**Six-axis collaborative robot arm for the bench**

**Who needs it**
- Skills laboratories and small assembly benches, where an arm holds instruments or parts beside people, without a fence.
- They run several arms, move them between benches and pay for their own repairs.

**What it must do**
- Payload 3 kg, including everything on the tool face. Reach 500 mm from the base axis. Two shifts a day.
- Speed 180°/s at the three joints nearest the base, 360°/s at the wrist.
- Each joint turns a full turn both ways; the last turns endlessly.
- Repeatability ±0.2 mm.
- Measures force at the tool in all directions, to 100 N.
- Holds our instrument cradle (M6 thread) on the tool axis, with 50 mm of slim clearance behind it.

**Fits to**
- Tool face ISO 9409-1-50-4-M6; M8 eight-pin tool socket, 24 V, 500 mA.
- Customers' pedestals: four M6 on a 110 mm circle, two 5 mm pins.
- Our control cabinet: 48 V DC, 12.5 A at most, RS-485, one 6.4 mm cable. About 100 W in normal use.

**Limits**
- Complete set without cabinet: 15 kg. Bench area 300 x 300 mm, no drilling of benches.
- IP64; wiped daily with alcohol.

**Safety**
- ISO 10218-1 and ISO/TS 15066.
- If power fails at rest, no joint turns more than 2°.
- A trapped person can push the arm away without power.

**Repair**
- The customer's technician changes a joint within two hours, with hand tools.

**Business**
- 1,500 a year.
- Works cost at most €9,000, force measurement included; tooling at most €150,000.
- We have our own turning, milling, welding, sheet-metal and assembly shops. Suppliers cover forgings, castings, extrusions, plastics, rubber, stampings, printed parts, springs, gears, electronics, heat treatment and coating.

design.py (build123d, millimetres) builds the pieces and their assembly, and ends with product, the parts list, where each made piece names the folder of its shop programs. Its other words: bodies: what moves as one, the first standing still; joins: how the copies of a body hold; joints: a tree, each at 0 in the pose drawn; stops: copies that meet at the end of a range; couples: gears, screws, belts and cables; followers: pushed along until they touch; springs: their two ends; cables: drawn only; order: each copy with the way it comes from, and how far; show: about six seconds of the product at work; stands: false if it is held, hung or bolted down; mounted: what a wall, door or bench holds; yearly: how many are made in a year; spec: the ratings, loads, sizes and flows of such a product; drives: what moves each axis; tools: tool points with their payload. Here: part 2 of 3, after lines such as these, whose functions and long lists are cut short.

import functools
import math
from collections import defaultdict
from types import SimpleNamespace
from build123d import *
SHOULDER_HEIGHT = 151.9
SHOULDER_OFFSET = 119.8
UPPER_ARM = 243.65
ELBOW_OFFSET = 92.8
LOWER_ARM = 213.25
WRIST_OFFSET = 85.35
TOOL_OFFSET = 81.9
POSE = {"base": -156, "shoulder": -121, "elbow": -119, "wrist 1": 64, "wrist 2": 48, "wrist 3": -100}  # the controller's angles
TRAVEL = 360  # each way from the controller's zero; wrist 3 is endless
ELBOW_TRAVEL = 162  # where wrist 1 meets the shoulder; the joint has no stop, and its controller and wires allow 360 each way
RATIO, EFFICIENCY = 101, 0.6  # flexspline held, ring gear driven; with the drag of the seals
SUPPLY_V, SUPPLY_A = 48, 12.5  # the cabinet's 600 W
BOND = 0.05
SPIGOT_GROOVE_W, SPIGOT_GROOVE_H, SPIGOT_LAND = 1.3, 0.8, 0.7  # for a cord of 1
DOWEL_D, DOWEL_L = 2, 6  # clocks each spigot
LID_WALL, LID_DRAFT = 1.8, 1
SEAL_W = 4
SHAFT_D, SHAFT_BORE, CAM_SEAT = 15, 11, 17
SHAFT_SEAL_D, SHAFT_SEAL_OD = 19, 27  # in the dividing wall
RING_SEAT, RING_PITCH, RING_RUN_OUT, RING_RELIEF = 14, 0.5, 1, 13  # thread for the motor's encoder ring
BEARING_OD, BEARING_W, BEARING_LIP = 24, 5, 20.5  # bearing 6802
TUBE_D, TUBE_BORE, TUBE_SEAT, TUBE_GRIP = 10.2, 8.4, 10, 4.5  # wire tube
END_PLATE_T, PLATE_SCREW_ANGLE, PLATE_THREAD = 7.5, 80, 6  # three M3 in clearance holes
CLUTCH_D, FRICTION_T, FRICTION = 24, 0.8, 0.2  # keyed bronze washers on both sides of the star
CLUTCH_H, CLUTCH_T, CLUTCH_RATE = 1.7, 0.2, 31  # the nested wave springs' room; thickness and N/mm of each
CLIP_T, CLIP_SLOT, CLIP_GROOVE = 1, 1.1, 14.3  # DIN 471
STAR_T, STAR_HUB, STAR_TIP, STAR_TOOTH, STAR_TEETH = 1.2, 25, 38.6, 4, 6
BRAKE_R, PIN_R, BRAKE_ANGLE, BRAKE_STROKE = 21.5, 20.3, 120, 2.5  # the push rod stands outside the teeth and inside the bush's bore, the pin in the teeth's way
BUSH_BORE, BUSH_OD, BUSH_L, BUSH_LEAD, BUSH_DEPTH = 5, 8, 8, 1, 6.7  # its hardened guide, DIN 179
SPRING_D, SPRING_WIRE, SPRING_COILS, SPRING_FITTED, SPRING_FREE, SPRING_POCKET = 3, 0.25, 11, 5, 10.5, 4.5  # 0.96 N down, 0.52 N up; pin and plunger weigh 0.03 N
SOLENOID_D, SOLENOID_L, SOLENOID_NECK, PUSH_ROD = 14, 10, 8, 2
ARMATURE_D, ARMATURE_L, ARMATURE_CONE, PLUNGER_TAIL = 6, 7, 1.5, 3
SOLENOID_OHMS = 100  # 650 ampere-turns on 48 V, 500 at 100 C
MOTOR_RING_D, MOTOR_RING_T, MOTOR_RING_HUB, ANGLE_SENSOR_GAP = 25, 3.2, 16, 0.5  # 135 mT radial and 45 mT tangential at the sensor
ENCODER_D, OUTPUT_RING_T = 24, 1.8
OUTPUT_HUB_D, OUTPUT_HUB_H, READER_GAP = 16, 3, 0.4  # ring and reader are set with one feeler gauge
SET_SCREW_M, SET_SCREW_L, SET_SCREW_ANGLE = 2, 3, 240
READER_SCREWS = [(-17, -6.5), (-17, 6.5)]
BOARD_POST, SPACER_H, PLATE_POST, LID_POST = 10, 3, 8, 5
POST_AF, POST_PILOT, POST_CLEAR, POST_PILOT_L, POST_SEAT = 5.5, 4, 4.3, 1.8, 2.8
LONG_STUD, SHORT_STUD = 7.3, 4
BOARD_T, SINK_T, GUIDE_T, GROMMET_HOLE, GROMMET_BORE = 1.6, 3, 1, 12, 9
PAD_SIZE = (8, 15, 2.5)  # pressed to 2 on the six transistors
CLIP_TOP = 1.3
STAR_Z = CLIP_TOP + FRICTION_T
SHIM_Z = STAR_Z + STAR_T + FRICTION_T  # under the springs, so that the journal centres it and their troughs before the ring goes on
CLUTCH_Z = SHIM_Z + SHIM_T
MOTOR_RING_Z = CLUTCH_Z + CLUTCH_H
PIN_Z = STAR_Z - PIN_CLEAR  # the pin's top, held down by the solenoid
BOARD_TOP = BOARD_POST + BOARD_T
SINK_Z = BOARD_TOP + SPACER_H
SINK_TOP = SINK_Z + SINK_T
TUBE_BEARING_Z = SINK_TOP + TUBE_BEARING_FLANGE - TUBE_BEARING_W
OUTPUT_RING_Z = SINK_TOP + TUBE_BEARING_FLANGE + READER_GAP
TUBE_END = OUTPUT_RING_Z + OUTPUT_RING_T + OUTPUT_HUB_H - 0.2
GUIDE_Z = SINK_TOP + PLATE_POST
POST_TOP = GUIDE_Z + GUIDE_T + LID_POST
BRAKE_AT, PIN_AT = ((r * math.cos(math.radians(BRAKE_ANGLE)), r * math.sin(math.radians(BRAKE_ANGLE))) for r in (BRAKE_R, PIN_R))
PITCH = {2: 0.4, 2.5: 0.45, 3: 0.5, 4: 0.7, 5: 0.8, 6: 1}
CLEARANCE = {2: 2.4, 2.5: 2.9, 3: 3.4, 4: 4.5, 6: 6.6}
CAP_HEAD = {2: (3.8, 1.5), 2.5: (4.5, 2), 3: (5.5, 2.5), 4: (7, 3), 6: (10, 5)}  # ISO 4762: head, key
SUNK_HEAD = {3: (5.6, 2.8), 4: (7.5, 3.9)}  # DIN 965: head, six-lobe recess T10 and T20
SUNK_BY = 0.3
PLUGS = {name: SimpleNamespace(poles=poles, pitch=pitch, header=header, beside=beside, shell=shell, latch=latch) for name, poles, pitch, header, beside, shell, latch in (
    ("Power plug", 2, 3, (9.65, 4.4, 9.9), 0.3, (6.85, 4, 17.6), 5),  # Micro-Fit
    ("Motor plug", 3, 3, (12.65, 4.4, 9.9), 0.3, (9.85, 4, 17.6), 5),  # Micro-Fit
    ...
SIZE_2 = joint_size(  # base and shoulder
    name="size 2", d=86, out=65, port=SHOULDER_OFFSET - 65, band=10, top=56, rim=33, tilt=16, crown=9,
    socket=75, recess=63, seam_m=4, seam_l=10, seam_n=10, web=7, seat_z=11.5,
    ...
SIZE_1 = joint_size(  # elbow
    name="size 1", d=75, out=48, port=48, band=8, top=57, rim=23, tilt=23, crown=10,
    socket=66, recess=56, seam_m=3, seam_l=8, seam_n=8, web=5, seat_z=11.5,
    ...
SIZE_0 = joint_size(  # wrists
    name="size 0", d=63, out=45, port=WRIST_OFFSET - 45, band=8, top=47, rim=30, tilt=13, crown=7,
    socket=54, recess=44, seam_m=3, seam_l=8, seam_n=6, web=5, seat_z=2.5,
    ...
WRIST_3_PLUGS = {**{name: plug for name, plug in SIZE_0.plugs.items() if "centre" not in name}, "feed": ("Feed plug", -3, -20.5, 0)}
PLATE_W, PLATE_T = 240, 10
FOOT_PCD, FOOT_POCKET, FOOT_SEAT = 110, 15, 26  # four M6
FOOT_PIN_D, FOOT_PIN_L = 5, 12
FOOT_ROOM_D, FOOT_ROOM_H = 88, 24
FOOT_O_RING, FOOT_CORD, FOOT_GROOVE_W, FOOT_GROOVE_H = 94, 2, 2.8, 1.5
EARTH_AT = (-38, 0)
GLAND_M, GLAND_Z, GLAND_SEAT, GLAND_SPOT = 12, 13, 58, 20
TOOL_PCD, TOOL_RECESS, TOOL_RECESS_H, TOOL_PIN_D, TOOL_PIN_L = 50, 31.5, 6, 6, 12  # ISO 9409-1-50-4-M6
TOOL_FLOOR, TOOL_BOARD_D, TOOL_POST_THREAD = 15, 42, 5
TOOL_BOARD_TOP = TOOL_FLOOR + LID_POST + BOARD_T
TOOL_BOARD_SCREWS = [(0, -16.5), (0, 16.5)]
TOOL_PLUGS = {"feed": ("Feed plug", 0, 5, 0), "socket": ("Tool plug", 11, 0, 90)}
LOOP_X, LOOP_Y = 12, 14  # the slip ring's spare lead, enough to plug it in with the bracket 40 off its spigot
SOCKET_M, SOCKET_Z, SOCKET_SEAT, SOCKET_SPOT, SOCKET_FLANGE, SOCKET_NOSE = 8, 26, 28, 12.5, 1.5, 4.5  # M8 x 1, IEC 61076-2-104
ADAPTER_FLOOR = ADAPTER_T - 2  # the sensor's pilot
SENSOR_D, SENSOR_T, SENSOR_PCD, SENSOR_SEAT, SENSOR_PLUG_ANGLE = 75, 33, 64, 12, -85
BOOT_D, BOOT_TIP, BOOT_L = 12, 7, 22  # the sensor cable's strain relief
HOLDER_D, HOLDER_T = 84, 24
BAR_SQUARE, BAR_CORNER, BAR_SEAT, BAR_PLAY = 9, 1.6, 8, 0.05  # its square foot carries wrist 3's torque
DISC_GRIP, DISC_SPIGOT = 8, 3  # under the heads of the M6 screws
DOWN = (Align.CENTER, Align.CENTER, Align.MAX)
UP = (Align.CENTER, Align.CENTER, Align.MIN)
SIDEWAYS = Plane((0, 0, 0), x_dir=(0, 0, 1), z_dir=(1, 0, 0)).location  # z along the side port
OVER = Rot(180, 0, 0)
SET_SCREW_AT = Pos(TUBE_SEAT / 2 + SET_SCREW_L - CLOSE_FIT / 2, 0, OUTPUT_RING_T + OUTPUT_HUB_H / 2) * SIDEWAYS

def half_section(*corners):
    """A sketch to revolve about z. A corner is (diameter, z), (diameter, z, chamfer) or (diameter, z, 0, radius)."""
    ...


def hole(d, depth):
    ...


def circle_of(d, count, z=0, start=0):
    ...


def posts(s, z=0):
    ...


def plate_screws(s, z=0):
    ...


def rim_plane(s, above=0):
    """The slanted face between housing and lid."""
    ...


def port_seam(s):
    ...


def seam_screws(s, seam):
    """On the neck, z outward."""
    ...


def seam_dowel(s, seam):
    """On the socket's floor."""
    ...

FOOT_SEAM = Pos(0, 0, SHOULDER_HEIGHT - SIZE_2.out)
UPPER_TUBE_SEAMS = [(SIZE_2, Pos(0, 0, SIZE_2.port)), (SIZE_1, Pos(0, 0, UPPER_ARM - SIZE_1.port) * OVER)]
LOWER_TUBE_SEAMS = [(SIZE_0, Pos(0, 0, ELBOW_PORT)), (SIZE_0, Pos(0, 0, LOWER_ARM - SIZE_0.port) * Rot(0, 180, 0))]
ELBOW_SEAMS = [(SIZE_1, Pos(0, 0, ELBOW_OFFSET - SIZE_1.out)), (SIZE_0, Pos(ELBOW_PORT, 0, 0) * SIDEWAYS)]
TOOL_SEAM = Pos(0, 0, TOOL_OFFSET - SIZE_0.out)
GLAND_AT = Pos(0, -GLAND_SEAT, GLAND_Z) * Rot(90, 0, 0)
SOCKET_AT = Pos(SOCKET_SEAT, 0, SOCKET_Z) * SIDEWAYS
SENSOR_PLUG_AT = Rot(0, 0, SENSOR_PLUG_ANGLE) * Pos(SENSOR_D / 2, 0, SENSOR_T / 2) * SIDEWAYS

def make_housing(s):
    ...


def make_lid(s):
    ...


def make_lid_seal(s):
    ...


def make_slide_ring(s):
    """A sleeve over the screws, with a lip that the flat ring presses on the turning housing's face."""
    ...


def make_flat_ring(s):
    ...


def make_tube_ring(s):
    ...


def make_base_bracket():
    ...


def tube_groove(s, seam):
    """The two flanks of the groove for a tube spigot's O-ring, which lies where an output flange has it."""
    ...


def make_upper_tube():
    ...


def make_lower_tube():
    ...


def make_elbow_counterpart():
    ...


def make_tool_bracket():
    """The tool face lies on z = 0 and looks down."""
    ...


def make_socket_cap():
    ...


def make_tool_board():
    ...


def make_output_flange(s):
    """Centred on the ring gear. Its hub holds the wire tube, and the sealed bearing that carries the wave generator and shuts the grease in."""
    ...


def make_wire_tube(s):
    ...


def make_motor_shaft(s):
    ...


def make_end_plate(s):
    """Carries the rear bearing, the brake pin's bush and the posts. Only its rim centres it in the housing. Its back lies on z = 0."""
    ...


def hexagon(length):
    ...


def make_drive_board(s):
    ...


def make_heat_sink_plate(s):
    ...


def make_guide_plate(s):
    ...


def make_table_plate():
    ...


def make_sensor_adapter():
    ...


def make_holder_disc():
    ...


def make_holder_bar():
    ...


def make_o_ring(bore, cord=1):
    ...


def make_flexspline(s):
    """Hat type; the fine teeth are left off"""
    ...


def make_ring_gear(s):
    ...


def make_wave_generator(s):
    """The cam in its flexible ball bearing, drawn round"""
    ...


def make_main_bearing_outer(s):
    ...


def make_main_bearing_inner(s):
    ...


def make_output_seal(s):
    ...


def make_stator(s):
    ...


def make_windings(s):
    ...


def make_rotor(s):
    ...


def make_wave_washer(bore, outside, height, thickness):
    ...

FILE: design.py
def clutch_spring_h(s):
    return CLUTCH_H - (s.clutch_count - 1) * CLUTCH_T


def make_clutch_spring(s):
    """One of those that lie nested on the shim."""
    return make_wave_washer(SHAFT_D + 0.2, CLUTCH_D, clutch_spring_h(s), CLUTCH_T)


def make_circlip():
    inner = CLIP_GROOVE / 2
    with BuildPart() as clip:
        with BuildSketch():
            with Locations((0, 0.4)):
                Circle(inner + 1.8)
            with Locations((-3.35, -4), (3.35, -4)):
                Rectangle(3.4, 10, align=(Align.CENTER, Align.MAX))
            Circle(inner + 3.6, mode=Mode.INTERSECT)
            Circle(inner, mode=Mode.SUBTRACT)
            Rectangle(3.3, 15, align=(Align.CENTER, Align.MAX), mode=Mode.SUBTRACT)
            with Locations((-3.35, -8.4), (3.35, -8.4)):
                Circle(0.85, mode=Mode.SUBTRACT)
        extrude(amount=CLIP_T)
    return clip.part


def make_solenoid():
    """Hangs by its threaded neck; z = 0 is the shoulder."""
    rod, tail, bore = (d + 0.1 for d in (PUSH_ROD, PLUNGER_TAIL, ARMATURE_D))
    with BuildPart() as body:
        revolve(half_section((rod, -SOLENOID_L), (SOLENOID_D, -SOLENOID_L), (SOLENOID_D, 0), (SOLENOID_NECK, 0), (SOLENOID_NECK, SINK_T), (tail, SINK_T),
                             (tail, BRAKE_STROKE), (bore, BRAKE_STROKE), (bore, -ARMATURE_L, ARMATURE_CONE), (rod, -ARMATURE_L)), Axis.Z)
    return body.part


def make_plunger():
    """Its tail still stands proud of the guide plate when it is pressed home."""
    tip, tail = PIN_Z - SINK_Z, GUIDE_Z + GUIDE_T + 0.5 - SINK_Z
    with BuildPart() as plunger:
        revolve(half_section((0, tip), (PUSH_ROD, tip), (PUSH_ROD, -ARMATURE_L), (ARMATURE_D, -ARMATURE_L, ARMATURE_CONE),
                             (ARMATURE_D, 0), (PLUNGER_TAIL, 0), (PLUNGER_TAIL, tail), (0, tail)), Axis.Z)
    return plunger.part


def make_motor_encoder_ring():
    """Screwed against the shaft's shoulder with a slotted key and light thread lock. Its steel floor closes the clutch; it comes off for a new star or shim."""
    with BuildPart() as ring:
        revolve(half_section((RING_SEAT + 0.1, 0), (MOTOR_RING_D, 0, 0.2), (MOTOR_RING_D, MOTOR_RING_T, 0.2), (RING_SEAT, MOTOR_RING_T),
                             (RING_SEAT, RING_RUN_OUT), (RING_SEAT + 0.1, RING_RUN_OUT)), Axis.Z)
        with BuildSketch(Plane.XY.offset(MOTOR_RING_T)):
            Circle(MOTOR_RING_HUB / 2)
            Rectangle(MOTOR_RING_D, 2, mode=Mode.INTERSECT)
        extrude(amount=-0.8, mode=Mode.SUBTRACT)
    return ring.part


def make_output_encoder_ring():
    """Held on the wire tube by its set screw, clear of the bearing."""
    top = OUTPUT_RING_T + OUTPUT_HUB_H
    with BuildPart() as ring:
        revolve(half_section((TUBE_SEAT, 0, 0.3), (ENCODER_D, 0), (ENCODER_D, OUTPUT_RING_T), (OUTPUT_HUB_D, OUTPUT_RING_T), (OUTPUT_HUB_D, top), (TUBE_SEAT, top)), Axis.Z)
        with Locations(SET_SCREW_AT * Pos(0, 0, 0.5)):
            hole(SET_SCREW_M, SET_SCREW_L + 1)
    return ring.part


def make_output_encoder_reader():
    with BuildPart() as reader:
        with Locations((-ENCODER_D / 2 - READER_GAP, 0)):
            Box(7.6, 18, 1.5, align=(Align.MAX, Align.CENTER, Align.MIN))
            Box(7.6, 8, 4, align=(Align.MAX, Align.CENTER, Align.MIN))
            Box(2.4, 18, 4, align=(Align.MAX, Align.CENTER, Align.MIN))
        with Locations(*[(x, y, 1.5) for x, y in READER_SCREWS]):
            hole(CLEARANCE[2], 1.5)
    return reader.part


def make_thermal_pad():
    with BuildPart() as pad:
        Box(*PAD_SIZE, align=DOWN)
    return pad.part


def make_grommet():
    rim, top = GROMMET_HOLE + 4, GUIDE_T + 1.5
    with BuildPart() as grommet:
        revolve(half_section((GROMMET_BORE, -1.5), (rim, -1.5, 0.8), (rim, 0), (GROMMET_HOLE, 0), (GROMMET_HOLE, GUIDE_T), (rim, GUIDE_T), (rim, top, 0.8), (GROMMET_BORE, top, 0.5)), Axis.Z)
    return grommet.part


def make_slip_ring_stator():
    with BuildPart() as stator:
        revolve(half_section((TUBE_BORE + 0.1, -1.5), (GROMMET_HOLE - 0.2, -1.5), (GROMMET_HOLE - 0.2, GUIDE_T), (18, GUIDE_T), (18, 8, 0.5), (0, 8), (0, 6.6), (TUBE_BORE + 0.1, 6.6)), Axis.Z)
    return stator.part


def make_slip_ring_rotor():
    with BuildPart() as rotor:
        Cylinder(TUBE_BORE / 2 - BOND, 13)
    return rotor.part


def make_plug(kind):
    """A keyed header with its plug latched in."""
    p = PLUGS[kind]
    with BuildPart() as plug:
        with Locations((0, p.beside)):
            Box(*p.header, align=UP)
        Box(*p.shell, align=UP)
        if p.latch:
            hook, root, top = p.header[2] - 3.5, p.header[2] + 2, p.shell[2]
            with BuildSketch(Plane.YZ):
                Polygon((0, hook), (0, root), (1 - p.latch, root), (1 - p.latch, top), (-p.latch, top), (-p.latch, hook), align=None)
            extrude(amount=p.pitch / 2, both=True)
    return plug.part


def make_lid_post():
    with BuildPart() as post:
        hexagon(LID_POST)
        Cylinder(1.5, SHORT_STUD, align=DOWN)
        with Locations((0, 0, LID_POST)):
            hole(3, LID_POST - 1)
    return post.part


def make_plate_post():
    with BuildPart() as post:
        hexagon(PLATE_POST)
        with Locations((0, 0, PLATE_POST)):
            hole(3, PLATE_POST)
    return post.part


def make_set_screw():
    with BuildPart() as screw:
        revolve(half_section((0, -SET_SCREW_L), (SET_SCREW_M, -SET_SCREW_L, 0.5), (SET_SCREW_M, 0, 0.2), (0, 0)), Axis.Z)
        with BuildSketch():
            RegularPolygon(0.45, 6, major_radius=False)
        extrude(amount=-1.2, mode=Mode.SUBTRACT)
    return screw.part


def make_cap_screw(m, length):
    head, key = CAP_HEAD[m]
    with BuildPart() as screw:
        revolve(half_section((0, -length), (m, -length, 0.12 * m), (m, 0), (head, 0), (head, m, 0.1 * m), (0, m)), Axis.Z)
        with BuildSketch(Plane.XY.offset(m)):
            RegularPolygon(key / 2, 6, major_radius=False)
        extrude(amount=-0.55 * m, mode=Mode.SUBTRACT)
    return screw.part


def six_lobes(d, z):
    with BuildSketch(Plane.XY.offset(z)) as recess:
        Polygon(*[Vector(d / 2 if k % 2 else 0.36 * d, 0).rotate(Axis.Z, 30 * k) for k in range(12)], align=None)
    return recess.sketch


def make_seam_screw(s):
    m, (head, recess) = s.seam_m, SUNK_HEAD[s.seam_m]
    with BuildPart() as screw:
        revolve(half_section((0, -s.seam_l), (m, -s.seam_l, 0.3), (m, (m - head) / 2), (head, 0), (0, 0)), Axis.Z)
        extrude(six_lobes(recess, 0), -0.4 * m, mode=Mode.SUBTRACT)
    return screw.part


def make_lid_screw():
    with BuildPart() as screw:
        revolve(half_section((0, -5), (3, -5, 0.3), (3, 0), (5.6, 0), (5.6, 1.7, 0, 1.2), (0, 1.7)), Axis.Z)
        extrude(six_lobes(SUNK_HEAD[3][1], 1.7), -1.2, mode=Mode.SUBTRACT)
    return screw.part


def make_dowel(d, length):
    with BuildPart() as pin:
        Cylinder(d / 2, length, align=UP)
        chamfer(pin.edges().filter_by(GeomType.CIRCLE), 0.1 * d)
    return pin.part


def make_gland():
    with BuildPart() as gland:
        revolve(half_section((6.5, -8), (GLAND_M, -8), (GLAND_M, 5), (15, 5), (15, 16, 0, 3), (6.5, 16)), Axis.Z)
        with BuildSketch():
            RegularPolygon(7.5, 6, major_radius=False)
            Circle(6.5 / 2, mode=Mode.SUBTRACT)
        extrude(amount=9)
    return gland.part


def make_earth_lug():
    with BuildPart() as lug:
        with BuildSketch():
            Circle(4)
            Rectangle(12, 4, align=(Align.MIN, Align.CENTER))
            Circle(2.15, mode=Mode.SUBTRACT)
        extrude(amount=0.8)
        with Locations(Pos(7, 0, 1.9) * SIDEWAYS):
            Cylinder(1.7, 6, align=UP)
    return lug.part


def make_tool_socket():
    nose = SOCKET_FLANGE + SOCKET_NOSE
    with BuildPart() as socket:
        revolve(half_section((0, -6), (SOCKET_M, -6), (SOCKET_M, 0), (10, 0), (10, SOCKET_FLANGE), (SOCKET_M, SOCKET_FLANGE),
                             (SOCKET_M, nose), (5.8, nose), (5.8, 1), (0, 1)), Axis.Z)
        with Locations(Pos(0, 0, 1), *circle_of(3.8, 7, 1)):
            Cylinder(0.3, 4, align=UP)
    return socket.part


def make_force_sensor():
    with BuildPart() as sensor:
        revolve(half_section((0, 0), (SENSOR_D, 0, 0.5), (SENSOR_D, SENSOR_T - 7), (SENSOR_D - 3, SENSOR_T - 7), (SENSOR_D - 3, SENSOR_T - 6), (SENSOR_D, SENSOR_T - 6),
                             (SENSOR_D, SENSOR_T, 0.5), (TOOL_RECESS, SENSOR_T, 0.5), (TOOL_RECESS, SENSOR_T - 4), (0, SENSOR_T - 4)), Axis.Z)
        with Locations(SENSOR_PLUG_AT):
            Box(14, 22, 16)
            Cone(BOOT_D / 2, BOOT_TIP / 2, BOOT_L, align=UP)
        with Locations(*circle_of(SENSOR_PCD, 4, SENSOR_T, 20)):
            hole(7.5, SENSOR_T - SENSOR_SEAT)
            hole(CLEARANCE[4], SENSOR_T)
        with Locations(*circle_of(TOOL_PCD, 4, SENSOR_T, 45)):
            hole(6, 10)
        with Locations(Pos(TOOL_PCD / 2, 0, SENSOR_T), Pos(-TOOL_PCD / 2, 0, 0) * OVER):
            hole(TOOL_PIN_D, TOOL_PIN_L / 2 + 1)
    return sensor.part


# ---------------------------------------------------------------- the chain of frames
FOOT = Pos(0, 0, PLATE_T)
BASE_OUT = FOOT * Pos(0, 0, SHOULDER_HEIGHT)
BASE = BASE_OUT * Rot(0, 0, POSE["base"] + 90)
SHOULDER_OUT = BASE * Pos(SHOULDER_OFFSET, 0, 0) * SIDEWAYS
SHOULDER = SHOULDER_OUT * Rot(0, 0, POSE["shoulder"] + 90)
ELBOW = SHOULDER * Pos(UPPER_ARM, 0, 0) * Rot(0, 0, 180)
ELBOW_OUT = ELBOW * Rot(0, 0, POSE["elbow"] + 180)
FOREARM = ELBOW_OUT * Pos(0, 0, -ELBOW_OFFSET)
NEXT_WRIST = Pos(0, 0, -WRIST_OFFSET) * SIDEWAYS
WRIST_1 = FOREARM * Pos(LOWER_ARM, 0, 0) * Rot(0, 180, 0)
WRIST_1_OUT = WRIST_1 * Rot(0, 0, -POSE["wrist 1"] - 90)
WRIST_2 = WRIST_1_OUT * NEXT_WRIST
WRIST_2_OUT = WRIST_2 * Rot(0, 0, -POSE["wrist 2"])
WRIST_3 = WRIST_2_OUT * NEXT_WRIST
WRIST_3_OUT = WRIST_3 * Rot(0, 0, -POSE["wrist 3"])
TOOL = WRIST_3_OUT * Pos(0, 0, -TOOL_OFFSET)
ADAPTER = TOOL * OVER
SENSOR = ADAPTER * Pos(0, 0, ADAPTER_FLOOR)
HOLDER = SENSOR * Pos(0, 0, SENSOR_T)

# Each joint: the frame and link of its housing, those of its output, and the way that its angle counts.
JOINTS = [SimpleNamespace(name=name, size=size, at=at, link=link, out_at=out_at, out_link=out_link, way=way) for name, size, at, link, out_at, out_link, way in (
    ("base", SIZE_2, BASE, "shoulder link", BASE_OUT, "foot", 1),
    ("shoulder", SIZE_2, SHOULDER, "upper arm", SHOULDER_OUT, "shoulder link", 1),
    ("elbow", SIZE_1, ELBOW, "upper arm", ELBOW_OUT, "lower arm", 1),
    ("wrist 1", SIZE_0, WRIST_1, "lower arm", WRIST_1_OUT, "wrist 1 link", -1),
    ("wrist 2", SIZE_0, WRIST_2, "wrist 1 link", WRIST_2_OUT, "wrist 2 link", -1),
    ("wrist 3", SIZE_0, WRIST_3, "wrist 2 link", WRIST_3_OUT, "tool link", -1),
)]
for j in JOINTS:
    j.board, j.plugs = ("Drive board wrist 3", WRIST_3_PLUGS) if j.name == "wrist 3" else (f"Drive board {j.size.name}", j.size.plugs)
LINKS = ["foot", "shoulder link", "upper arm", "lower arm", "wrist 1 link", "wrist 2 link", "tool link"]

# ---------------------------------------------------------------- copies, joins and the order of assembly
places = defaultdict(list)
bodies = defaultdict(list, {link: [] for link in LINKS})
joins, joints, couples, followers, drives, stops, springs = [], [], [], [], [], [], []


def point(frame, x=0, y=0, z=0):
    return list((frame * Pos(x, y, z)).position)


def axis_of(frame, way=1):
    return list(Plane(frame).z_dir * way)


def copy(piece, body, place):
    places[piece].append(place)
    name = f"{piece}-{len(places[piece])}"
    bodies[body].append(name)
    return name


def put(names, frame=None, way=1, travel=120):
    """A step that comes along the frame's z."""
    step = {"put": [names] if isinstance(names, str) else names}
    return step if frame is None else {**step, "from": axis_of(frame, way), "travel": travel}


def build_joint(j, on, moves):
    """Places one joint's pieces, and gives the steps that build it aside."""
    s = j.size
    rotor_body, star_body, pin_body, plunger_body = (f"{j.name} {name}" for name in ("rotor", "brake star", "brake pin", "plunger"))
    back = j.at * Pos(0, 0, s.back)
    fixed = lambda piece, z=0, at=Pos(): copy(piece, j.link, j.at * Pos(0, 0, z) * at)
    output = lambda piece, z=0, at=Pos(): copy(piece, j.out_link, j.out_at * Pos(0, 0, z) * at)
    spinning = lambda piece, z=0, at=Pos(): copy(piece, rotor_body, j.at * Pos(0, 0, z) * at)
    on_posts = lambda piece, z: [fixed(piece, s.back + z, at) for at in posts(s)]
    from_rear = lambda names: put(names, j.at)
    from_front = lambda names: put(names, j.at, -1)

    # motor
    housing = j.housing = fixed(f"Housing {s.name}")
    shaft_seal = fixed("Shaft seal", s.floor_z, OVER)
    preload = output("Bearing wave spring", s.hub_floor)
    front_bearing, rear_bearing = ([seated("Shaft bearing outer", z), spinning("Shaft bearing inner", z)] for seated, z in ((output, s.ring_z - BEARING_W), (fixed, s.back - 1 - BEARING_W)))
    stator, windings = fixed(f"Stator {s.name}", s.stack_z), fixed(f"Windings {s.name}", s.stack_z)
    shaft, rotor = spinning(f"Motor shaft {s.name}"), spinning(f"Rotor {s.name}", s.stack_z)
    end_plate, bush = fixed(f"End plate {s.name}", s.back), fixed("Brake bush", s.back - BUSH_DEPTH, Pos(*PIN_AT))
    # gear and output
    cam, ring_gear = spinning(f"Wave generator {s.name}"), output(f"Ring gear {s.name}")
    gear = [fixed(f"Flexspline {s.name}"), fixed(f"Main bearing outer {s.name}"), output(f"Main bearing inner {s.name}"), ring_gear, cam]
    gear_screws = [fixed(f"Screw M{s.gear_m}x{s.gear_screw}", s.race_z + 1.5, at * OVER) for at in circle_of(s.gear_pcd, s.gear_n)]
    seal = fixed(f"Output seal {s.name}", s.front)
    flange, tube = output(f"Output flange {s.name}"), output(f"Wire tube {s.name}")
    dowel = output("Seam dowel", -s.out - DOWEL_L / 2, seam_dowel(s, Pos()))
    flange_screws = [output(f"Screw M{s.gear_m}x{s.flange_screw}", s.web_z, at * OVER) for at in circle_of(s.ring_pcd, s.gear_n)]
    # brake: the plunger only pushes on the pin; the star slips between its washers when the pin catches it at speed
    star = copy("Brake star", star_body, back * Pos(0, 0, STAR_Z) * Rot(0, 0, BRAKE_ANGLE + 180 / STAR_TEETH))
    washers = [spinning("Friction washer", s.back + z) for z in (CLIP_TOP, STAR_Z + STAR_T)]
    star_springs = [spinning(f"Brake wave washer {s.name}", s.back + CLUTCH_Z + k * CLUTCH_T) for k in range(s.clutch_count)]
    spring = fixed("Brake spring", s.back - BUSH_DEPTH, Pos(*PIN_AT))
    solenoid = fixed("Solenoid", s.back + SINK_Z, Pos(*BRAKE_AT))
    plunger = copy("Solenoid plunger", plunger_body, back * Pos(*BRAKE_AT, SINK_Z))
    pin = copy("Brake pin", pin_body, back * Pos(*PIN_AT, PIN_Z))
    # board and encoders
    motor_ring = spinning("Motor encoder ring", s.back + MOTOR_RING_Z)
    board = fixed(j.board, s.back + BOARD_POST)
    plugs = [fixed(kind, s.back + BOARD_TOP, Pos(x, y) * Rot(0, 0, angle)) for kind, x, y, angle in j.plugs.values()]
    sink, pad = fixed(f"Heat sink plate {s.name}", s.back + SINK_Z), fixed("Thermal pad", s.back + SINK_Z, Pos(*s.bridge_at))
    tube_bearing = [fixed("Tube bearing outer", s.back + TUBE_BEARING_Z), output("Tube bearing inner", s.back + TUBE_BEARING_Z)]
    hub = back * Pos(0, 0, OUTPUT_RING_Z) * Rot(0, 0, SET_SCREW_ANGLE)
    output_ring, set_screw = copy("Output encoder ring", j.out_link, hub), copy("Set screw", j.out_link, hub * SET_SCREW_AT)
    guide = fixed(f"Guide plate {s.name}", s.back + GUIDE_Z)
    if j.name == "wrist 3":
        centre = [fixed("Slip ring stator", s.back + GUIDE_Z), output("Slip ring rotor", s.back + GUIDE_Z)]
        joins.extend([[centre[0], guide, "glue"], [centre[1], tube, "glue"]])  # soft silicone, which takes up their offset and peels for service
    else:
        centre = [fixed("Grommet", s.back + GUIDE_Z)]

    joins.extend([[stator, housing, "glue"], [rotor, shaft, "glue"], [pad, sink, "glue"], [shaft_seal, housing, "press"], [bush, end_plate, "press"],
                  [front_bearing[1], shaft, "press"], [rear_bearing[1], shaft, "press"], [rear_bearing[0], end_plate, "glue"], [cam, shaft, "press"],
                  [seal, housing, "press"], [tube, flange, "glue"], [dowel, flange, "press"], [tube_bearing[0], sink, "glue"],
                  *[[plug, board, "solder"] for plug in plugs]])

    reach = ELBOW_TRAVEL if j.name == "elbow" else TRAVEL
    hinge = {"type": "hinge", "at": point(j.at, z=s.race_z + s.race_w / 2), "axis": axis_of(j.at, j.way)}
    limits = {} if j.name == "wrist 3" else {"range": [-reach - POSE[j.name], reach - POSE[j.name]]}
    stroke = {"type": "slide", "on": j.link, "at": point(back, *BRAKE_AT), "axis": axis_of(j.at), "range": [0, BRAKE_STROKE]}
    joints.extend([
        {"name": j.name, "on": on, "moves": moves, **hinge, **limits},
        {"name": f"{j.name} motor", "on": j.link, "moves": rotor_body, **hinge, "at": point(back, z=-1 - BEARING_W / 2)},
        {"name": f"{j.name} slip clutch", "on": rotor_body, "moves": star_body, **hinge, "at": point(back, z=STAR_Z + STAR_T / 2), "holds_by": [washers[1], star]},
        {"name": f"{j.name} brake", "moves": plunger_body, **stroke, "holds_by": [solenoid, plunger]},  # while the coil is live
        {"name": f"{j.name} catch", "moves": pin_body, **stroke, "at": point(back, *PIN_AT)},
    ])
    followers.append({"joint": f"{j.name} catch", "between": [pin, plunger], "toward": 1})
    couples.append({"follows": f"{j.name} motor", "drive": j.name, "ratio": RATIO if j.link == on else -RATIO, "between": [cam, ring_gear], "unit": True})
    drives.append({"joint": j.name, "by": [stator, rotor], "rated": s.rated, "peak": s.peak, "speed": s.speed, "brake": True})
    stops.extend({"joint": f"{j.name} brake", "at": end, "between": [plunger, solenoid]} for end in (0, BRAKE_STROKE))
    springs.append({"copy": spring, "from": [j.link, point(back, *PIN_AT, -BUSH_DEPTH)], "to": [pin_body, point(back, *PIN_AT, SPRING_FITTED - BUSH_DEPTH)]})

    return [
        {"group": f"{j.name} shaft", "steps": [put(shaft), from_rear(rotor), from_rear(rear_bearing)]},
        {"group": f"{j.name} end plate", "steps": [put(end_plate), from_rear(bush)]},
        {"group": f"{j.name} output", "steps": [put(flange), from_rear(tube), from_front(dowel), from_rear(preload),
                                                {"put": [output(f"Spigot O-ring {s.name}", s.groove_z + SPIGOT_GROOVE_W / 2)], "in_place": "opened"}]},
        {"group": f"{j.name} board", "steps": [put(board), from_rear(plugs)]},
        {"group": f"{j.name} heat sink", "steps": [put(sink), from_front([solenoid, plunger]), from_rear(tube_bearing), from_front(pad)]},
        {"group": f"{j.name} joint", "steps": [
            put(housing), from_rear(shaft_seal), from_rear([stator, windings]), from_rear(f"@{j.name} shaft"),  # a mandrel in the shaft's bore keeps the magnets off the stator
            from_rear(f"@{j.name} end plate"), from_rear([fixed("Screw M3x12", s.back, at) for at in plate_screws(s)]), from_rear(on_posts("Board post", 0)),
            # the shaft's bare rear end stands on the anvil while cam and front bearing are pressed on, so that no force goes through the balls
            from_front(fixed(f"Brim O-ring {s.name}", s.wall_z - 0.4)), from_front(gear), from_front(gear_screws), from_front(front_bearing), from_front(seal),
            from_rear(spinning("Circlip", s.back + CLIP_TOP - CLIP_T)),
            from_rear(washers[0]), from_rear(star), from_rear(washers[1]), from_rear(spinning("Brake shim", s.back + SHIM_Z)), *map(from_rear, star_springs),
            from_rear(motor_ring), from_rear(spring), from_rear(pin),
            from_front(output(f"Flange O-ring {s.name}", s.ring_z + 0.4)), from_front(f"@{j.name} output"), from_front(flange_screws),
            from_rear(f"@{j.name} board"), from_rear(on_posts("Spacer", BOARD_TOP)), from_rear(f"@{j.name} heat sink"),
            from_rear(on_posts("Plate post", SINK_TOP)), from_rear(output_ring), put(set_screw, hub * SET_SCREW_AT, travel=6),
            from_rear(fixed("Output encoder reader", s.back + SINK_TOP)),
            from_rear([fixed("Screw M2x4", s.back + SINK_TOP + 1.5, Pos(x, y)) for x, y in READER_SCREWS]),
            from_rear(guide), from_rear(on_posts("Lid post", GUIDE_Z + GUIDE_T)), from_rear(centre),
            *(close_lid(j) if j is JOINTS[-1] else []),  # the last joint is wired and closed on the bench
        ]},
    ]


def close_seam(s, body, seam, turning):
    """Radial screws, then the rings that cover them."""
    steps = [put(copy(f"Seam screw M{s.seam_m}", body, at * Pos(0, 0, -SUNK_BY)), at, travel=15) for at in seam_screws(s, seam)]
    rings = (f"Slide ring {s.name}", f"Flat ring {s.name}") if turning else (f"Tube ring {s.name}",)
    return steps + [{"put": [copy(ring, body, seam)], "in_place": "opened"} for ring in rings]  # only the slide ring opens; the rubber ones wait on the link and are rolled over


def close_lid(j):
    s = j.size
    seal = copy(f"Lid seal {s.name}", j.link, j.at * rim_plane(s).location)
    joins.append([seal, j.housing, "glue"])  # by its adhesive back, on the machined rim
    return [put(seal, j.at, travel=60),
            put(copy(f"Lid {s.name}", j.link, j.at), j.at, travel=60),
            put([copy("Lid screw", j.link, j.at * at) for at in posts(s, s.back + POST_TOP + LID_WALL)], j.at, travel=15)]


def fit_tube(piece, body, frame, seams):
    """A tube with its two dowels and O-rings goes into the socket at its near end."""
    tube = copy(piece, body, frame)
    dowels = [copy("Seam dowel", body, frame * seam_dowel(s, seam) * Pos(0, 0, -DOWEL_L / 2)) for s, seam in seams]
    joins.extend([dowel, tube, "press"] for dowel in dowels)
    o_rings = [copy(f"Spigot O-ring {s.name}", body, frame * Pos(0, 0, sum(tube_groove(s, seam)) / 2)) for s, seam in seams]
    s, seam = seams[0]
    return [{"group": piece, "steps": [put(tube), put(dowels[0], frame, -1, 10), put(dowels[1], frame, 1, 10), *[{"put": [ring], "in_place": "opened"} for ring in o_rings]]},
            put(f"@{piece}", frame, travel=30), *close_seam(s, body, frame * seam, False)]


def build_foot():
    plate = copy("Table plate", "foot", Pos())
    pins = [copy("Foot pin", "foot", FOOT * at) for at in circle_of(FOOT_PCD, 2, -FOOT_PIN_L / 2)]
    joins.extend([pin, plate, "press"] for pin in pins)
    earth = FOOT * Pos(*EARTH_AT, FOOT_ROOM_H) * OVER
    return [
        {"group": "base bracket", "steps": [put(copy("Base bracket", "foot", FOOT)), put(copy("Cable gland", "foot", FOOT * GLAND_AT), GLAND_AT, travel=30),
                                            *[put(copy(piece, "foot", earth * Pos(0, 0, z)), earth) for piece, z in (("Earth washer", 0), ("Earth lug", 0.5), ("Screw M4x8", 1.3))]]},
        put(plate), put(pins, FOOT), put(copy("Foot O-ring", "foot", FOOT * Pos(0, 0, FOOT_GROOVE_H / 2)), FOOT), put("@base bracket", FOOT),
        put([copy("Screw M6x35", "foot", FOOT * at) for at in circle_of(FOOT_PCD, 4, FOOT_SEAT, 45)], FOOT),
    ]


def build_tool_bracket():
    part = lambda piece, at=Pos(): copy(piece, "tool link", TOOL * at)
    board = part("Tool board", Pos(0, 0, TOOL_BOARD_TOP - BOARD_T))
    plugs = [part(kind, Pos(x, y, TOOL_BOARD_TOP) * Rot(0, 0, angle)) for kind, x, y, angle in TOOL_PLUGS.values()]
    joins.extend([plug, board, "solder"] for plug in plugs)
    return [
        {"group": "tool board", "steps": [put(board), put(plugs, TOOL)]},
        {"group": "tool bracket", "steps": [
            put(part("Tool bracket")), put([part("Lid post", Pos(x, y, TOOL_FLOOR)) for x, y in TOOL_BOARD_SCREWS], TOOL), put("@tool board", TOOL),
            put([part("Screw M3x5", Pos(x, y, TOOL_BOARD_TOP)) for x, y in TOOL_BOARD_SCREWS], TOOL),
            put(part("Tool socket", SOCKET_AT), TOOL * SOCKET_AT, travel=20),
            put(part("Socket cap", SOCKET_AT * Pos(0, 0, SOCKET_FLANGE)), TOOL * SOCKET_AT, travel=20),
        ]},
    ]


def fit_tool_holder():
    part = lambda piece, at: copy(piece, "tool link", at)
    step = lambda names: put(names, ADAPTER, travel=50)
    bolts = lambda frame: [part("Screw M6x16", frame * at) for at in circle_of(TOOL_PCD, 4, DISC_GRIP, 45)]
    pins = [part("Tool pin", frame * Pos(TOOL_PCD / 2, 0, -TOOL_PIN_L / 2)) for frame in (ADAPTER, HOLDER)]
    pins.append(part("Tool pin", SENSOR * Pos(-TOOL_PCD / 2, 0, -TOOL_PIN_L / 2)))
    joins.extend([[pins[0], "Sensor adapter-1", "press"], [pins[1], "Holder disc-1", "press"], [pins[2], "Sensor adapter-1", "press"]])
    seat = HOLDER * Pos(0, 0, HOLDER_T - BAR_SEAT)
    return [
        {"group": "adapter", "steps": [put(part("Sensor adapter", ADAPTER)), put(pins[0], ADAPTER, -1, 20), step(pins[2])]},
        step("@adapter"), step(bolts(ADAPTER)), step(part("Force sensor", SENSOR)),
        step([part("Screw M4x20", SENSOR * at) for at in circle_of(SENSOR_PCD, 4, SENSOR_SEAT, 20)]),
        {"group": "holder", "steps": [put(part("Holder disc", HOLDER)), put(pins[1], HOLDER, -1, 20), step(part("Holder bar", seat)),
                                      put(part("Screw M6x16", seat * Pos(0, 0, -DISC_GRIP) * OVER), HOLDER, -1, 40)]},
        step("@holder"), step(bolts(HOLDER)),
    ]


order = [
    *[step for j, on, moves in zip(JOINTS, LINKS, LINKS[1:]) for step in build_joint(j, on, moves)],
    *build_foot(),
    put("@base joint", BASE, travel=30), *close_seam(SIZE_2, "foot", FOOT * FOOT_SEAM, True),
    put("@shoulder joint", SHOULDER, travel=30), *close_seam(SIZE_2, "shoulder link", BASE * port_seam(SIZE_2), True),
    *fit_tube("Upper tube", "upper arm", SHOULDER * SIDEWAYS, UPPER_TUBE_SEAMS),
    put("@elbow joint", SHOULDER * SIDEWAYS, travel=30), *close_seam(SIZE_1, "upper arm", ELBOW * port_seam(SIZE_1), False),
    put(copy("Elbow counterpart", "lower arm", FOREARM), ELBOW, -1, 30), *close_seam(SIZE_1, "lower arm", FOREARM * ELBOW_SEAMS[0][1], True),
    *fit_tube("Lower tube", "lower arm", FOREARM * SIDEWAYS, LOWER_TUBE_SEAMS),
    put("@wrist 1 joint", FOREARM * SIDEWAYS, travel=30), *close_seam(SIZE_0, "lower arm", WRIST_1 * port_seam(SIZE_0), False),
    put("@wrist 2 joint", WRIST_1, -1, 30), *close_seam(SIZE_0, "wrist 1 link", WRIST_2 * port_seam(SIZE_0), True),
    put("@wrist 3 joint", WRIST_2, -1, 30), *close_seam(SIZE_0, "wrist 2 link", WRIST_3 * port_seam(SIZE_0), True),
    *build_tool_bracket(),
    put("@tool bracket", WRIST_3, -1, 30), *close_seam(SIZE_0, "tool link", TOOL * TOOL_SEAM, True),  # plugged in first; the lead coils into the cup
    *[step for j in JOINTS[:-1] for step in close_lid(j)],
    *fit_tool_holder(),
]

# ---------------------------------------------------------------- wiring
# The four wires from board to board: diameter, colour, plug, pole, place across the wire tube, place in the window.
# Each lead is crimped at both ends and has its shells on one. The bare contacts of the other end, 2.6 across, go one by one through grommet, wire tube and window,
# and then click into their shells, as the power shell passes none of these. The cabinet's cable comes with the gland on it, and is threaded up from the foot in the same way.
WIRES = [SimpleNamespace(d=d, colour=colour, plug=plug, pole=pole, in_tube=in_tube, lane=lane) for d, colour, plug, pole, in_tube, lane in (
    (1.6, "red", "power", 0, -2, -1.2),  # 48 V, 1 mm2 in thin-wall ETFE
    (1.6, "black", "power", 1, -0.2, 0.8),  # 0 V
    (1, "white", "bus", 0, 1.25, -4.6),  # RS-485 A
    (1, "black", "bus", 1, 2.35, -3.4),  # RS-485 B
)]
PHASE_D, SIGNAL_D, BEND = 1.3, 0.8, 3.05  # bends in diameters
FEED_D, FEED_PITCH = 0.9, 1.1  # the slip ring's own leads, 0.14 mm2

def cable(d, colour, corners, bend=BEND):
    """A cable along (body, point) corners, with each corner rounded."""
    spots = [Vector(at) for _, at in corners]
    ways = [(b - a).normalized() for a, b in zip(spots, spots[1:])]
    through = [[corners[0][0], list(spots[0]), list(ways[0])]]
    for (body, _), spot, before, after in zip(corners[1:], spots[1:], ways, ways[1:]):
        turn = before.get_angle(after)
        if turn < 8:
            through.append([body, list(spot), list((before + after).normalized())])
        else:
            back = bend * d * math.tan(math.radians(turn / 2))
            through += [[body, list(spot - before * back), list(before)], [body, list(spot + after * back), list(after)]]
    return {"d": d, "finish": f"{colour} plastic", "through": [*through, [corners[-1][0], list(spots[-1]), list(ways[-1])]]}


def pole_at(plug, pole):
    """Where a wire enters a plug: x, y and the height above the board."""
    kind, x, y, angle = plug
    p = PLUGS[kind]
    return point(Pos(x, y) * Rot(0, 0, angle), (pole - (p.poles - 1) / 2) * p.pitch, 0, p.shell[2])


def within(body, frame, *spots):
    return [(body, point(frame, *spot)) for spot in spots]


def out_of(plug, pole, board, d):
    """A wire's first two corners: in its plug."""
    x, y, height = pole_at(plug, pole)
    return (x, y, board + height), (x, y, board + height + BEND * d + 0.05)


def port_run(j, w):
    """From the board, down the wall and through the window to the middle of the side port. The bus pair first crosses the guide plate."""
    s = j.size
    plug, arch = out_of(j.plugs[f"port {w.plug}"], w.pole, s.back + BOARD_TOP, w.d)
    across = [(13 + 1.3 * w.pole, w.lane, arch[2])] if w.plug == "bus" else []
    return within(j.link, j.at, plug, arch, *across, (s.lane_x, w.lane, arch[2]), (s.lane_x, w.lane, s.back), (s.r + 3.5, -w.in_tube, 0))


def centre_arch(j, w):
    """From the board, over the guide plate to the axis."""
    plug, arch = out_of(j.plugs[f"centre {w.plug}"], w.pole, j.size.back + BOARD_TOP, w.d)
    return within(j.link, j.at, plug, arch, (w.in_tube, 0, arch[2]))


def centre_run(j, w):
    """From the board, through the grommet and down the wire tube, whose length takes the twist."""
    s = j.size
    across = (j.at.inverse() * j.out_at * Pos(0, 1, 0)).position
    twist, top = math.atan2(across.Y, across.X), s.back + TUBE_END - 4
    helix = [(w.in_tube * math.cos(twist * k / 4), w.in_tube * math.sin(twist * k / 4), top + (s.ring_z - top) * k / 4) for k in range(5)]
    return centre_arch(j, w) + within(j.link, j.at, *helix[:3]) + within(j.out_link, j.at, *helix[3:])


def joint_leads(j):
    """Three motor phases, the solenoid's two leads and the output encoder's flat cable."""
    s, leads = j.size, []
    board = s.back + BOARD_TOP
    for pole, colour in enumerate(("yellow", "green", "blue")):
        (plug, arch), lane = out_of(j.plugs["motor"], pole, board, PHASE_D), 3.5 + 1.6 * pole
        leads.append(cable(PHASE_D, colour, within(j.link, j.at, (s.lead_x, lane, s.seat_z - 1), (s.lead_x, lane, s.seat_z + 2), (s.lane_x, lane, s.back + 1),
                                                   (s.lane_x, lane, arch[2]), arch, plug)))
    for pole, colour in enumerate(("red", "black")):
        plug, arch = out_of(j.plugs["brake"], pole, board, SIGNAL_D)
        y = plug[1]
        side, rise = BRAKE_AT[0] + math.sqrt(SOLENOID_D**2 / 4 - (y - BRAKE_AT[1])**2), plug[0] - 5
        leads.append(cable(SIGNAL_D, colour, within(j.link, j.at, (side, y, board + 1.8), (rise, y, board + 1.8), (rise, y, arch[2]), arch, plug)))
    (plug, arch), x = out_of(j.plugs["encoder"], 1.5, board, SIGNAL_D), -ENCODER_D / 2 - 1.6
    leads.append(cable(SIGNAL_D, "grey", within(j.link, j.at, (x, -9, arch[2]), (x, *arch[1:]), arch, plug)))
    return leads


def slip_ring_leads(j, pole, colour):
    """One of its four ways: from the fused plug to the capsule, and from the rotor down the wire tube and once round the tool bracket's cup to the tool board."""
    s, out = j.size, (pole - 1.5) * FEED_PITCH
    plug, arch = out_of(j.plugs["feed"], pole, s.back + BOARD_TOP, FEED_D)
    level = s.back + GUIDE_Z + 4
    fixed = within(j.link, j.at, plug, (*plug[:2], level), (out, -8.8, level))
    plug, arch = out_of(TOOL_PLUGS["feed"], pole, TOOL_BOARD_TOP, FEED_D)
    loop = [(out, 0), (out, -LOOP_Y - out), (-LOOP_X - out, -LOOP_Y - out), (-LOOP_X - out, LOOP_Y + out), (plug[0], LOOP_Y + out)]
    turning = within(j.out_link, TOOL, (out, 0, TOOL_OFFSET + s.back + GUIDE_Z - 6.5), *[(x, y, arch[2]) for x, y in loop], arch, plug)
    return [cable(FEED_D, colour, run) for run in (fixed, turning)]


def arm_wires(w):
    """One of the four wires, in its six lengths from the gland to wrist 3."""
    base, shoulder, elbow, wrist_1, wrist_2, wrist_3 = JOINTS
    runs = [
        centre_run(base, w) + within("foot", FOOT, (w.in_tube, 0, GLAND_Z), (w.in_tube, 8 - GLAND_SEAT, GLAND_Z)),
        centre_run(shoulder, w) + port_run(base, w)[::-1],
        port_run(shoulder, w) + within("upper arm", SHOULDER, (UPPER_ARM / 2, 0, 2 * w.in_tube)) + port_run(elbow, w)[::-1],
        centre_run(elbow, w) + within("lower arm", FOREARM, (0, w.in_tube, 20), (20, w.in_tube, 0), (LOWER_ARM / 2, 0, 2 * w.in_tube)) + port_run(wrist_1, w)[::-1],
        centre_run(wrist_1, w) + port_run(wrist_2, w)[::-1],
        centre_run(wrist_2, w) + port_run(wrist_3, w)[::-1],
    ]
    return [cable(w.d, w.colour, run) for run in runs]


def end_cables():
    x, y, height = pole_at(TOOL_PLUGS["socket"], 3.5)
    plug, inner = TOOL_BOARD_TOP + height, SOCKET_SEAT - 6
    return [
        cable(SIGNAL_D, "grey", within("tool link", TOOL, (inner, 0, SOCKET_Z), (inner - 3, 0, SOCKET_Z), (inner - 3, 0, SOCKET_Z + 5.5), (x, y, SOCKET_Z + 5.5), (x, y, plug))),
        cable(1.5, "green", within("foot", FOOT, (EARTH_AT[0] + 13, 0, FOOT_ROOM_H - 1.9), (-12, 0, FOOT_ROOM_H - 1.9), (0, -30, GLAND_Z + 2), (0, 8 - GLAND_SEAT, GLAND_Z + 2))),
        cable(6.4, "#d8d5c8", within("foot", FOOT, (0, 8 - GLAND_SEAT, GLAND_Z), (0, -96, GLAND_Z), (-70, -108, 5), (-PLATE_W / 2, -112, 3.4))),  # to the cabinet
        cable(5, "#3c3f42", within("tool link", SENSOR * SENSOR_PLUG_AT, (0, 0, BOOT_L), (0, 0, BOOT_L + 32)) + within("lower arm", FOREARM, (104, 140, 10), (84, 88, -25), (96, 25, -29.6), (102, -25, -29.6))
              + within("foot", FOOT, (-50, 100, 60), (-PLATE_W / 2, 40, 3)), 6),  # the force sensor's, taped to the lower tube; the tape is left off
    ]


cables = [*[c for w in WIRES for c in arm_wires(w)], *[c for j in JOINTS for c in joint_leads(j)],
          *[c for pole, w in enumerate(WIRES) for c in slip_ring_leads(JOINTS[-1], pole, w.colour)], *end_cables()]

# ---------------------------------------------------------------- the list of pieces
GREY, BLUE, BRIGHT = "#6b6b68 paint", "#8fb6d1 plastic", "aluminium"
ALUMINIUM = "aluminium 6061-T6"


def made(name, material, finish, **more):
    return {name: {"folder": name.lower().replace(" ", "_"), "material": material, "finish": finish, **more}}


def bought(name, sold_as, material, finish, grams, **more):
    return {name: {"bought": sold_as, "material": material, "finish": finish, "grams": grams, **more}}


def thread(male, d, z0, z1, at=Pos(), pitch=None):
    return {"male": male, "d": d, "pitch": pitch or PITCH[d], "from": point(at, z=z0), "to": point(at, z=z1)}


UNIT_GRAMS = {  # flexspline, ring gear, wave generator, outer ring, inner ring, stator, windings, rotor, seal
    SIZE_2: (62, 77, 52, 227, 198, 122, 82, 96, 9),
    SIZE_1: (43, 57, 30, 130, 113, 69, 43, 49, 8),
    SIZE_0: (23, 33, 12, 60, 53, 30, 30, 22, 6),
}


def joint_pieces(s):
    n = s.name
    gear = f"strain wave reducer, hollow hat unit {s.gear} with crossed roller bearing, {RATIO} to 1, peak {s.gear_peak} N m, mean over a cycle {s.gear_mean} N m, {s.gear_stop} N m in an emergency stop"  # rings and bolt circles to the arm maker's order
    motor = f"frameless torque motor {s.motor_d} x {s.stack}, bore {s.rotor_bore}, {s.motor_nm} N m, {s.motor_k:.3f} N m/A, {SUPPLY_V} V"
    spline, ring, cam, outer, inner, stack, coils, rotor, seal = UNIT_GRAMS[s]
    return {
        **made(f"Housing {n}", "aluminium A356", GREY),
        **made(f"Lid {n}", "PP", BLUE),
        **made(f"Lid seal {n}", "foam", "black rubber"),
        **made(f"Slide ring {n}", "PTFE", "black plastic", flexible=True),
        **made(f"Flat ring {n}", "rubber NBR", "black rubber"),
        **made(f"Tube ring {n}", "rubber NBR", "black rubber"),
        **made(f"Output flange {n}", "steel C45", "blackened steel"),
        **made(f"Wire tube {n}", "stainless steel 304", "stainless steel"),
        **made(f"Motor shaft {n}", "alloy steel 42CrMo4", "steel",
               threads=[thread(True, RING_SEAT, RING_RUN_OUT, MOTOR_RING_T, Pos(0, 0, s.back + MOTOR_RING_Z), RING_PITCH)]),
        **made(f"End plate {n}", ALUMINIUM, BRIGHT, threads=[thread(False, 3, -POST_SEAT, -END_PLATE_T, at) for at in posts(s)]),
        **made(f"Drive board {n}", "FR4", "green"),
        **made(f"Heat sink plate {n}", "aluminium 5052-H32", BRIGHT),
        **made(f"Guide plate {n}", "stainless steel 304", "stainless steel"),
        **bought(f"Flexspline {n}", gear, "alloy steel", "bright steel", spline),
        **bought(f"Ring gear {n}", gear, "ductile iron", "grey steel", ring),
        **bought(f"Wave generator {n}", gear, "bearing steel", "bright steel", cam),
        **bought(f"Main bearing outer {n}", gear, "bearing steel", "ground steel", outer),
        **bought(f"Main bearing inner {n}", gear, "bearing steel", "ground steel", inner,
                 threads=[thread(False, s.gear_m, s.race_z, s.brim_z - 2, at) for at in circle_of(s.ring_pcd, s.gear_n)]),
        **bought(f"Stator {n}", motor, "laminated silicon steel", "steel", stack),
        **bought(f"Windings {n}", motor, "copper, potted", "copper", coils),
        **bought(f"Rotor {n}", motor, "steel ring with neodymium magnets", "nickel", rotor),
        **bought(f"Output seal {n}", f"rotary shaft seal {s.journal} x {s.seal_od} x {SEAL_W}, NBR", "rubber NBR", "black rubber", seal),
        **bought(f"Brake wave washer {n}", f"wave spring washer 15 x {CLUTCH_D} x {CLUTCH_T}, for 15 mm shaft, {clutch_spring_h(s) + s.spring_n / CLUTCH_RATE:.1f} high free, {s.spring_n} N as fitted",
                 "spring steel", "bright steel", 0.43, flexible=True),
        f"Spigot O-ring {n}": {"bought": f"ORING {s.spigot_o_ring}x1"},
        f"Brim O-ring {n}": {"bought": f"ORING {s.brim_o_ring}x1"},
        f"Flange O-ring {n}": {"bought": f"ORING {s.flange_o_ring}x1"},
    }


def seam_screw_piece(s, drive, grams):
    return bought(f"Seam screw M{s.seam_m}", f"countersunk hexalobular screw DIN 965 M{s.seam_m} x {s.seam_l}, {drive}, class 8.8, pre-coated, sealant under the head", "steel", "zinc steel", grams,
                  threads=[thread(True, s.seam_m, (s.seam_m - SUNK_HEAD[s.seam_m][0]) / 2, -s.seam_l)])


SOLENOID = (f"tubular push solenoid {SOLENOID_D} x {SOLENOID_L}, conical pole, stroke {BRAKE_STROKE}, {SOLENOID_OHMS} ohm; held at 0.9 W with 2.8 N shut and hot; "
            f"pulled in for 0.1 s on {SUPPLY_V} V with 2 N open, 1.2 N at 100 C")
SLIP_RING = "capsule slip ring, 4 ways, 60 V 2 A, with leads of 0.14 mm2"
TUBE_BEARING = "flanged ball bearing F6700, 10 x 15 x 3"
CAP_SCREWS = [(2, 4), (2.5, 16), (3, 5), (3, 12), (3, 20), (3, 25), (4, 8), (4, 20), (6, 16), (6, 35)]
pieces = {
    **made("Table plate", ALUMINIUM, BRIGHT),
    **made("Base bracket", ALUMINIUM, BRIGHT),
    **made("Upper tube", ALUMINIUM, BRIGHT),
    **made("Elbow counterpart", "aluminium A356", GREY),
    **made("Lower tube", ALUMINIUM, BRIGHT),
    **made("Tool bracket", ALUMINIUM, BRIGHT),
    **made("Socket cap", "brass C360", "nickel"),
    **made("Tool board", "FR4", "green"),
    **made("Drive board wrist 3", "FR4", "green"),
    **made("Sensor adapter", ALUMINIUM, BRIGHT),
    **made("Holder disc", ALUMINIUM, BRIGHT),
    **made("Holder bar", ALUMINIUM, BRIGHT),
    **made("Board post", "stainless steel 303", "stainless steel", threads=[thread(True, 3, -LONG_STUD, -POST_SEAT), thread(True, 3, SINK_TOP, SINK_TOP + SHORT_STUD)]),
    **made("Brake star", "spring steel", "steel"),  # hardened and tempered strip
    **made("Friction washer", "phosphor bronze", "bronze"),
    **made("Brake pin", "stainless steel 420", "steel"),
    **made("Brake spring", "spring steel", "steel"),
    **joint_pieces(SIZE_2), **joint_pieces(SIZE_1), **joint_pieces(SIZE_0),
    "Shaft bearing outer": {"bought": "BEARING 6802"},  # sealed on both sides
    "Shaft bearing inner": {"bought": "BEARING 6802"},
    **bought("Tube bearing outer", TUBE_BEARING, "bearing steel", "steel", 1),
    **bought("Tube bearing inner", TUBE_BEARING, "bearing steel", "steel", 0.6),
    **bought("Bearing wave spring", "wave spring washer 20 x 23.8 x 0.3, for 24 mm bore, 40 N", "spring steel", "bright steel", 0.3, flexible=True),
    **bought("Shaft seal", f"rotary shaft seal {SHAFT_SEAL_D} x {SHAFT_SEAL_OD} x {SEAL_W}, NBR, springless", "rubber NBR", "black rubber", 2),
    **bought("Brake bush", f"hardened drill bush DIN 179 A {BUSH_BORE} x {BUSH_OD} x {BUSH_L}", "hardened steel", "ground steel", 1.9),
    **bought("Brake shim", "shim ring 15 x 24 x 0.5, steel", "steel", "steel", 1.07),
    **bought("Circlip", "shaft circlip DIN 471 15 x 1, groove 14.3 x 1.1", "spring steel", "blackened steel", 0.72, flexible=True),
    **bought("Solenoid", SOLENOID, "steel and copper", "zinc steel", 10, threads=[thread(True, SOLENOID_NECK, 0, SINK_T, pitch=0.5)]),
    **bought("Solenoid plunger", SOLENOID, "steel", "nickel", 2.3),
    **bought("Motor encoder ring", f"magnetic encoder ring {MOTOR_RING_D}, one pole pair, N42SH on a flanged hub M14 x 0.5", "stainless steel with sintered neodymium", "nickel", 8,
             threads=[thread(False, RING_SEAT, RING_RUN_OUT, MOTOR_RING_T, pitch=RING_PITCH)]),
    **bought("Output encoder ring", "absolute magnetic encoder ring 24, hub with bore 10, 19 bit", "steel with bonded ferrite", "blackened steel", 7,
             threads=[thread(False, SET_SCREW_M, 0, -SET_SCREW_L, SET_SCREW_AT)]),
    **bought("Output encoder reader", "absolute encoder read head, 19 bit, SSI, 3.3 V", "PBT", "brown plastic", 2),
    **bought("Thermal pad", "thermal gap pad 8 x 15 x 2.5, 5 W/mK", "silicone", "grey rubber", 0.9),
    **bought("Grommet", "rubber grommet for a 12 mm hole, 12 x 9, 1 mm panel", "rubber", "black rubber", 0.65, flexible=True),
    **bought("Slip ring stator", SLIP_RING, "PBT", "black plastic", 4),
    **bought("Slip ring rotor", SLIP_RING, "PBT with gold-plated rings", "gold", 1.5),
    **bought("Power plug", "latching header and plug, Micro-Fit+, 2 poles, pitch 3, 250 V 13 A", "PA66", "white plastic", 1.2),
    **bought("Motor plug", "latching header and plug, Micro-Fit+, 3 poles, pitch 3, 250 V 13 A", "PA66", "#e8e0c8 plastic", 1.7),
    **bought("Feed plug", "keyed header and plug, JST PH, 4 poles, pitch 2, 100 V 2 A", "PA66", "red plastic", 0.5),
    **bought("Brake plug", "keyed header and plug, 2 poles, pitch 1.25, 125 V 1 A", "PA66", "black plastic", 0.1),
    **bought("Signal plug", "keyed header and plug, KK 254, 2 poles, pitch 2.54, 250 V 4 A", "PA66", "green plastic", 0.6),
    **bought("Encoder plug", "keyed header and plug, 4 poles, pitch 1.25, 125 V 1 A", "PA66", "white plastic", 0.2),
    **bought("Tool plug", "keyed header and plug, 8 poles, pitch 1.25, 125 V 1 A", "PA66", "white plastic", 0.4),
    **bought("Plate post", f"female-female hexagon standoff M3 x {PLATE_POST}, 5.5 across flats", "brass", "nickel", 1.3, threads=[thread(False, 3, 0, PLATE_POST)]),
    **bought("Lid post", f"male-female hexagon standoff M3 x {LID_POST} + {SHORT_STUD}, 5.5 across flats", "brass", "nickel", 1.1,
             threads=[thread(True, 3, 0, -SHORT_STUD), thread(False, 3, LID_POST, 1)]),
    **bought("Spacer", "aluminium round spacer M4 x 3, plain, outside 7", "aluminium", BRIGHT, 0.2),
    **seam_screw_piece(SIZE_2, "T20", 1.1),
    **seam_screw_piece(SIZE_0, "T10", 0.5),
    **bought("Lid screw", "pan head hexalobular screw M3 x 5, T10, sealant under the head", "stainless steel", "stainless steel", 0.5, threads=[thread(True, 3, 0, -5)]),
    **{f"Screw M{m}x{length}": {"bought": f"ISO4762 M{m}x{length}"} for m, length in CAP_SCREWS},  # all screws and posts in the joints go in with thread lock
    "Set screw": {"bought": f"ISO4026 M{SET_SCREW_M}x{SET_SCREW_L}"},
    "Foot O-ring": {"bought": f"ORING {FOOT_O_RING}x{FOOT_CORD}"},
    "Seam dowel": {"bought": f"ISO2338 {DOWEL_D}x{DOWEL_L}"},
    "Foot pin": {"bought": f"ISO2338 {FOOT_PIN_D}x{FOOT_PIN_L}"},
    "Tool pin": {"bought": f"ISO2338 {TOOL_PIN_D}x{TOOL_PIN_L}"},
    **bought("Cable gland", "short cable gland M12 x 1.5, for 3 to 6.5 mm, IP68", "PA6", "black plastic", 4, threads=[thread(True, GLAND_M, 0, -8, pitch=1.5)]),
    **bought("Earth washer", "serrated lock washer DIN 6798 A 4.3 x 8 x 0.5", "spring steel", "zinc steel", 0.14),  # bites through the anodising; drawn flat
    **bought("Earth lug", "bare ring terminal M4, 0.75 mm2", "tinned copper", "tin", 0.8),
    **bought("Tool socket", "circular connector M8, 8 pins, panel, 30 V 1.5 A", "brass", "nickel", 4,
             threads=[thread(True, SOCKET_M, 0, -6, pitch=1), thread(True, SOCKET_M, SOCKET_FLANGE, SOCKET_FLANGE + SOCKET_NOSE, pitch=1)]),
    **bought("Force sensor", "six-axis force and torque sensor 75 x 33, 130 N, 10 N m", "aluminium", "chrome", 255,
             threads=[thread(False, 6, SENSOR_T, SENSOR_T - 10, at) for at in circle_of(TOOL_PCD, 4, 0, 45)]),
}


def copies(name, piece):
    return [place * piece for place in places[name]]


if __name__ == "__main__":
    assembly = Compound(children=[
        *copies("Table plate", make_table_plate()),  # Table plate
        *copies("Base bracket", make_base_bracket()),  # Base bracket
        *copies("Upper tube", make_upper_tube()),  # Upper tube
        *copies("Elbow counterpart", make_elbow_counterpart()),  # Elbow counterpart
        *copies("Lower tube", make_lower_tube()),  # Lower tube
        *copies("Tool bracket", make_tool_bracket()),  # Tool bracket
        *copies("Socket cap", make_socket_cap()),  # Socket cap
        *copies("Tool board", make_tool_board()),  # Tool board
        *copies("Sensor adapter", make_sensor_adapter()),  # Sensor adapter
        *copies("Holder disc", make_holder_disc()),  # Holder disc
        *copies("Holder bar", make_holder_bar()),  # Holder bar
        *copies("Housing size 2", make_housing(SIZE_2)),  # Housing size 2
        *copies("Lid size 2", make_lid(SIZE_2)),  # Lid size 2
        *copies("Lid seal size 2", make_lid_seal(SIZE_2)),  # Lid seal size 2
        *copies("Slide ring size 2", make_slide_ring(SIZE_2)),  # Slide ring size 2
        *copies("Flat ring size 2", make_flat_ring(SIZE_2)),  # Flat ring size 2
        *copies("Tube ring size 2", make_tube_ring(SIZE_2)),  # Tube ring size 2
        *copies("Output flange size 2", make_output_flange(SIZE_2)),  # Output flange size 2
        *copies("Wire tube size 2", make_wire_tube(SIZE_2)),  # Wire tube size 2
        *copies("Motor shaft size 2", make_motor_shaft(SIZE_2)),  # Motor shaft size 2
        *copies("End plate size 2", make_end_plate(SIZE_2)),  # End plate size 2
        *copies("Drive board size 2", make_drive_board(SIZE_2)),  # Drive board size 2
        *copies("Heat sink plate size 2", make_heat_sink_plate(SIZE_2)),  # Heat sink plate size 2
        *copies("Guide plate size 2", make_guide_plate(SIZE_2)),  # Guide plate size 2
        *copies("Flexspline size 2", make_flexspline(SIZE_2)),  # Flexspline size 2
        *copies("Ring gear size 2", make_ring_gear(SIZE_2)),  # Ring gear size 2
        *copies("Wave generator size 2", make_wave_generator(SIZE_2)),  # Wave generator size 2
        *copies("Main bearing outer size 2", make_main_bearing_outer(SIZE_2)),  # Main bearing outer size 2
        *copies("Main bearing inner size 2", make_main_bearing_inner(SIZE_2)),  # Main bearing inner size 2
        *copies("Stator size 2", make_stator(SIZE_2)),  # Stator size 2
        *copies("Windings size 2", make_windings(SIZE_2)),  # Windings size 2
        *copies("Rotor size 2", make_rotor(SIZE_2)),  # Rotor size 2
        *copies("Output seal size 2", make_output_seal(SIZE_2)),  # Output seal size 2
        *copies("Brim O-ring size 2", make_o_ring(SIZE_2.brim_o_ring)),  # Brim O-ring size 2
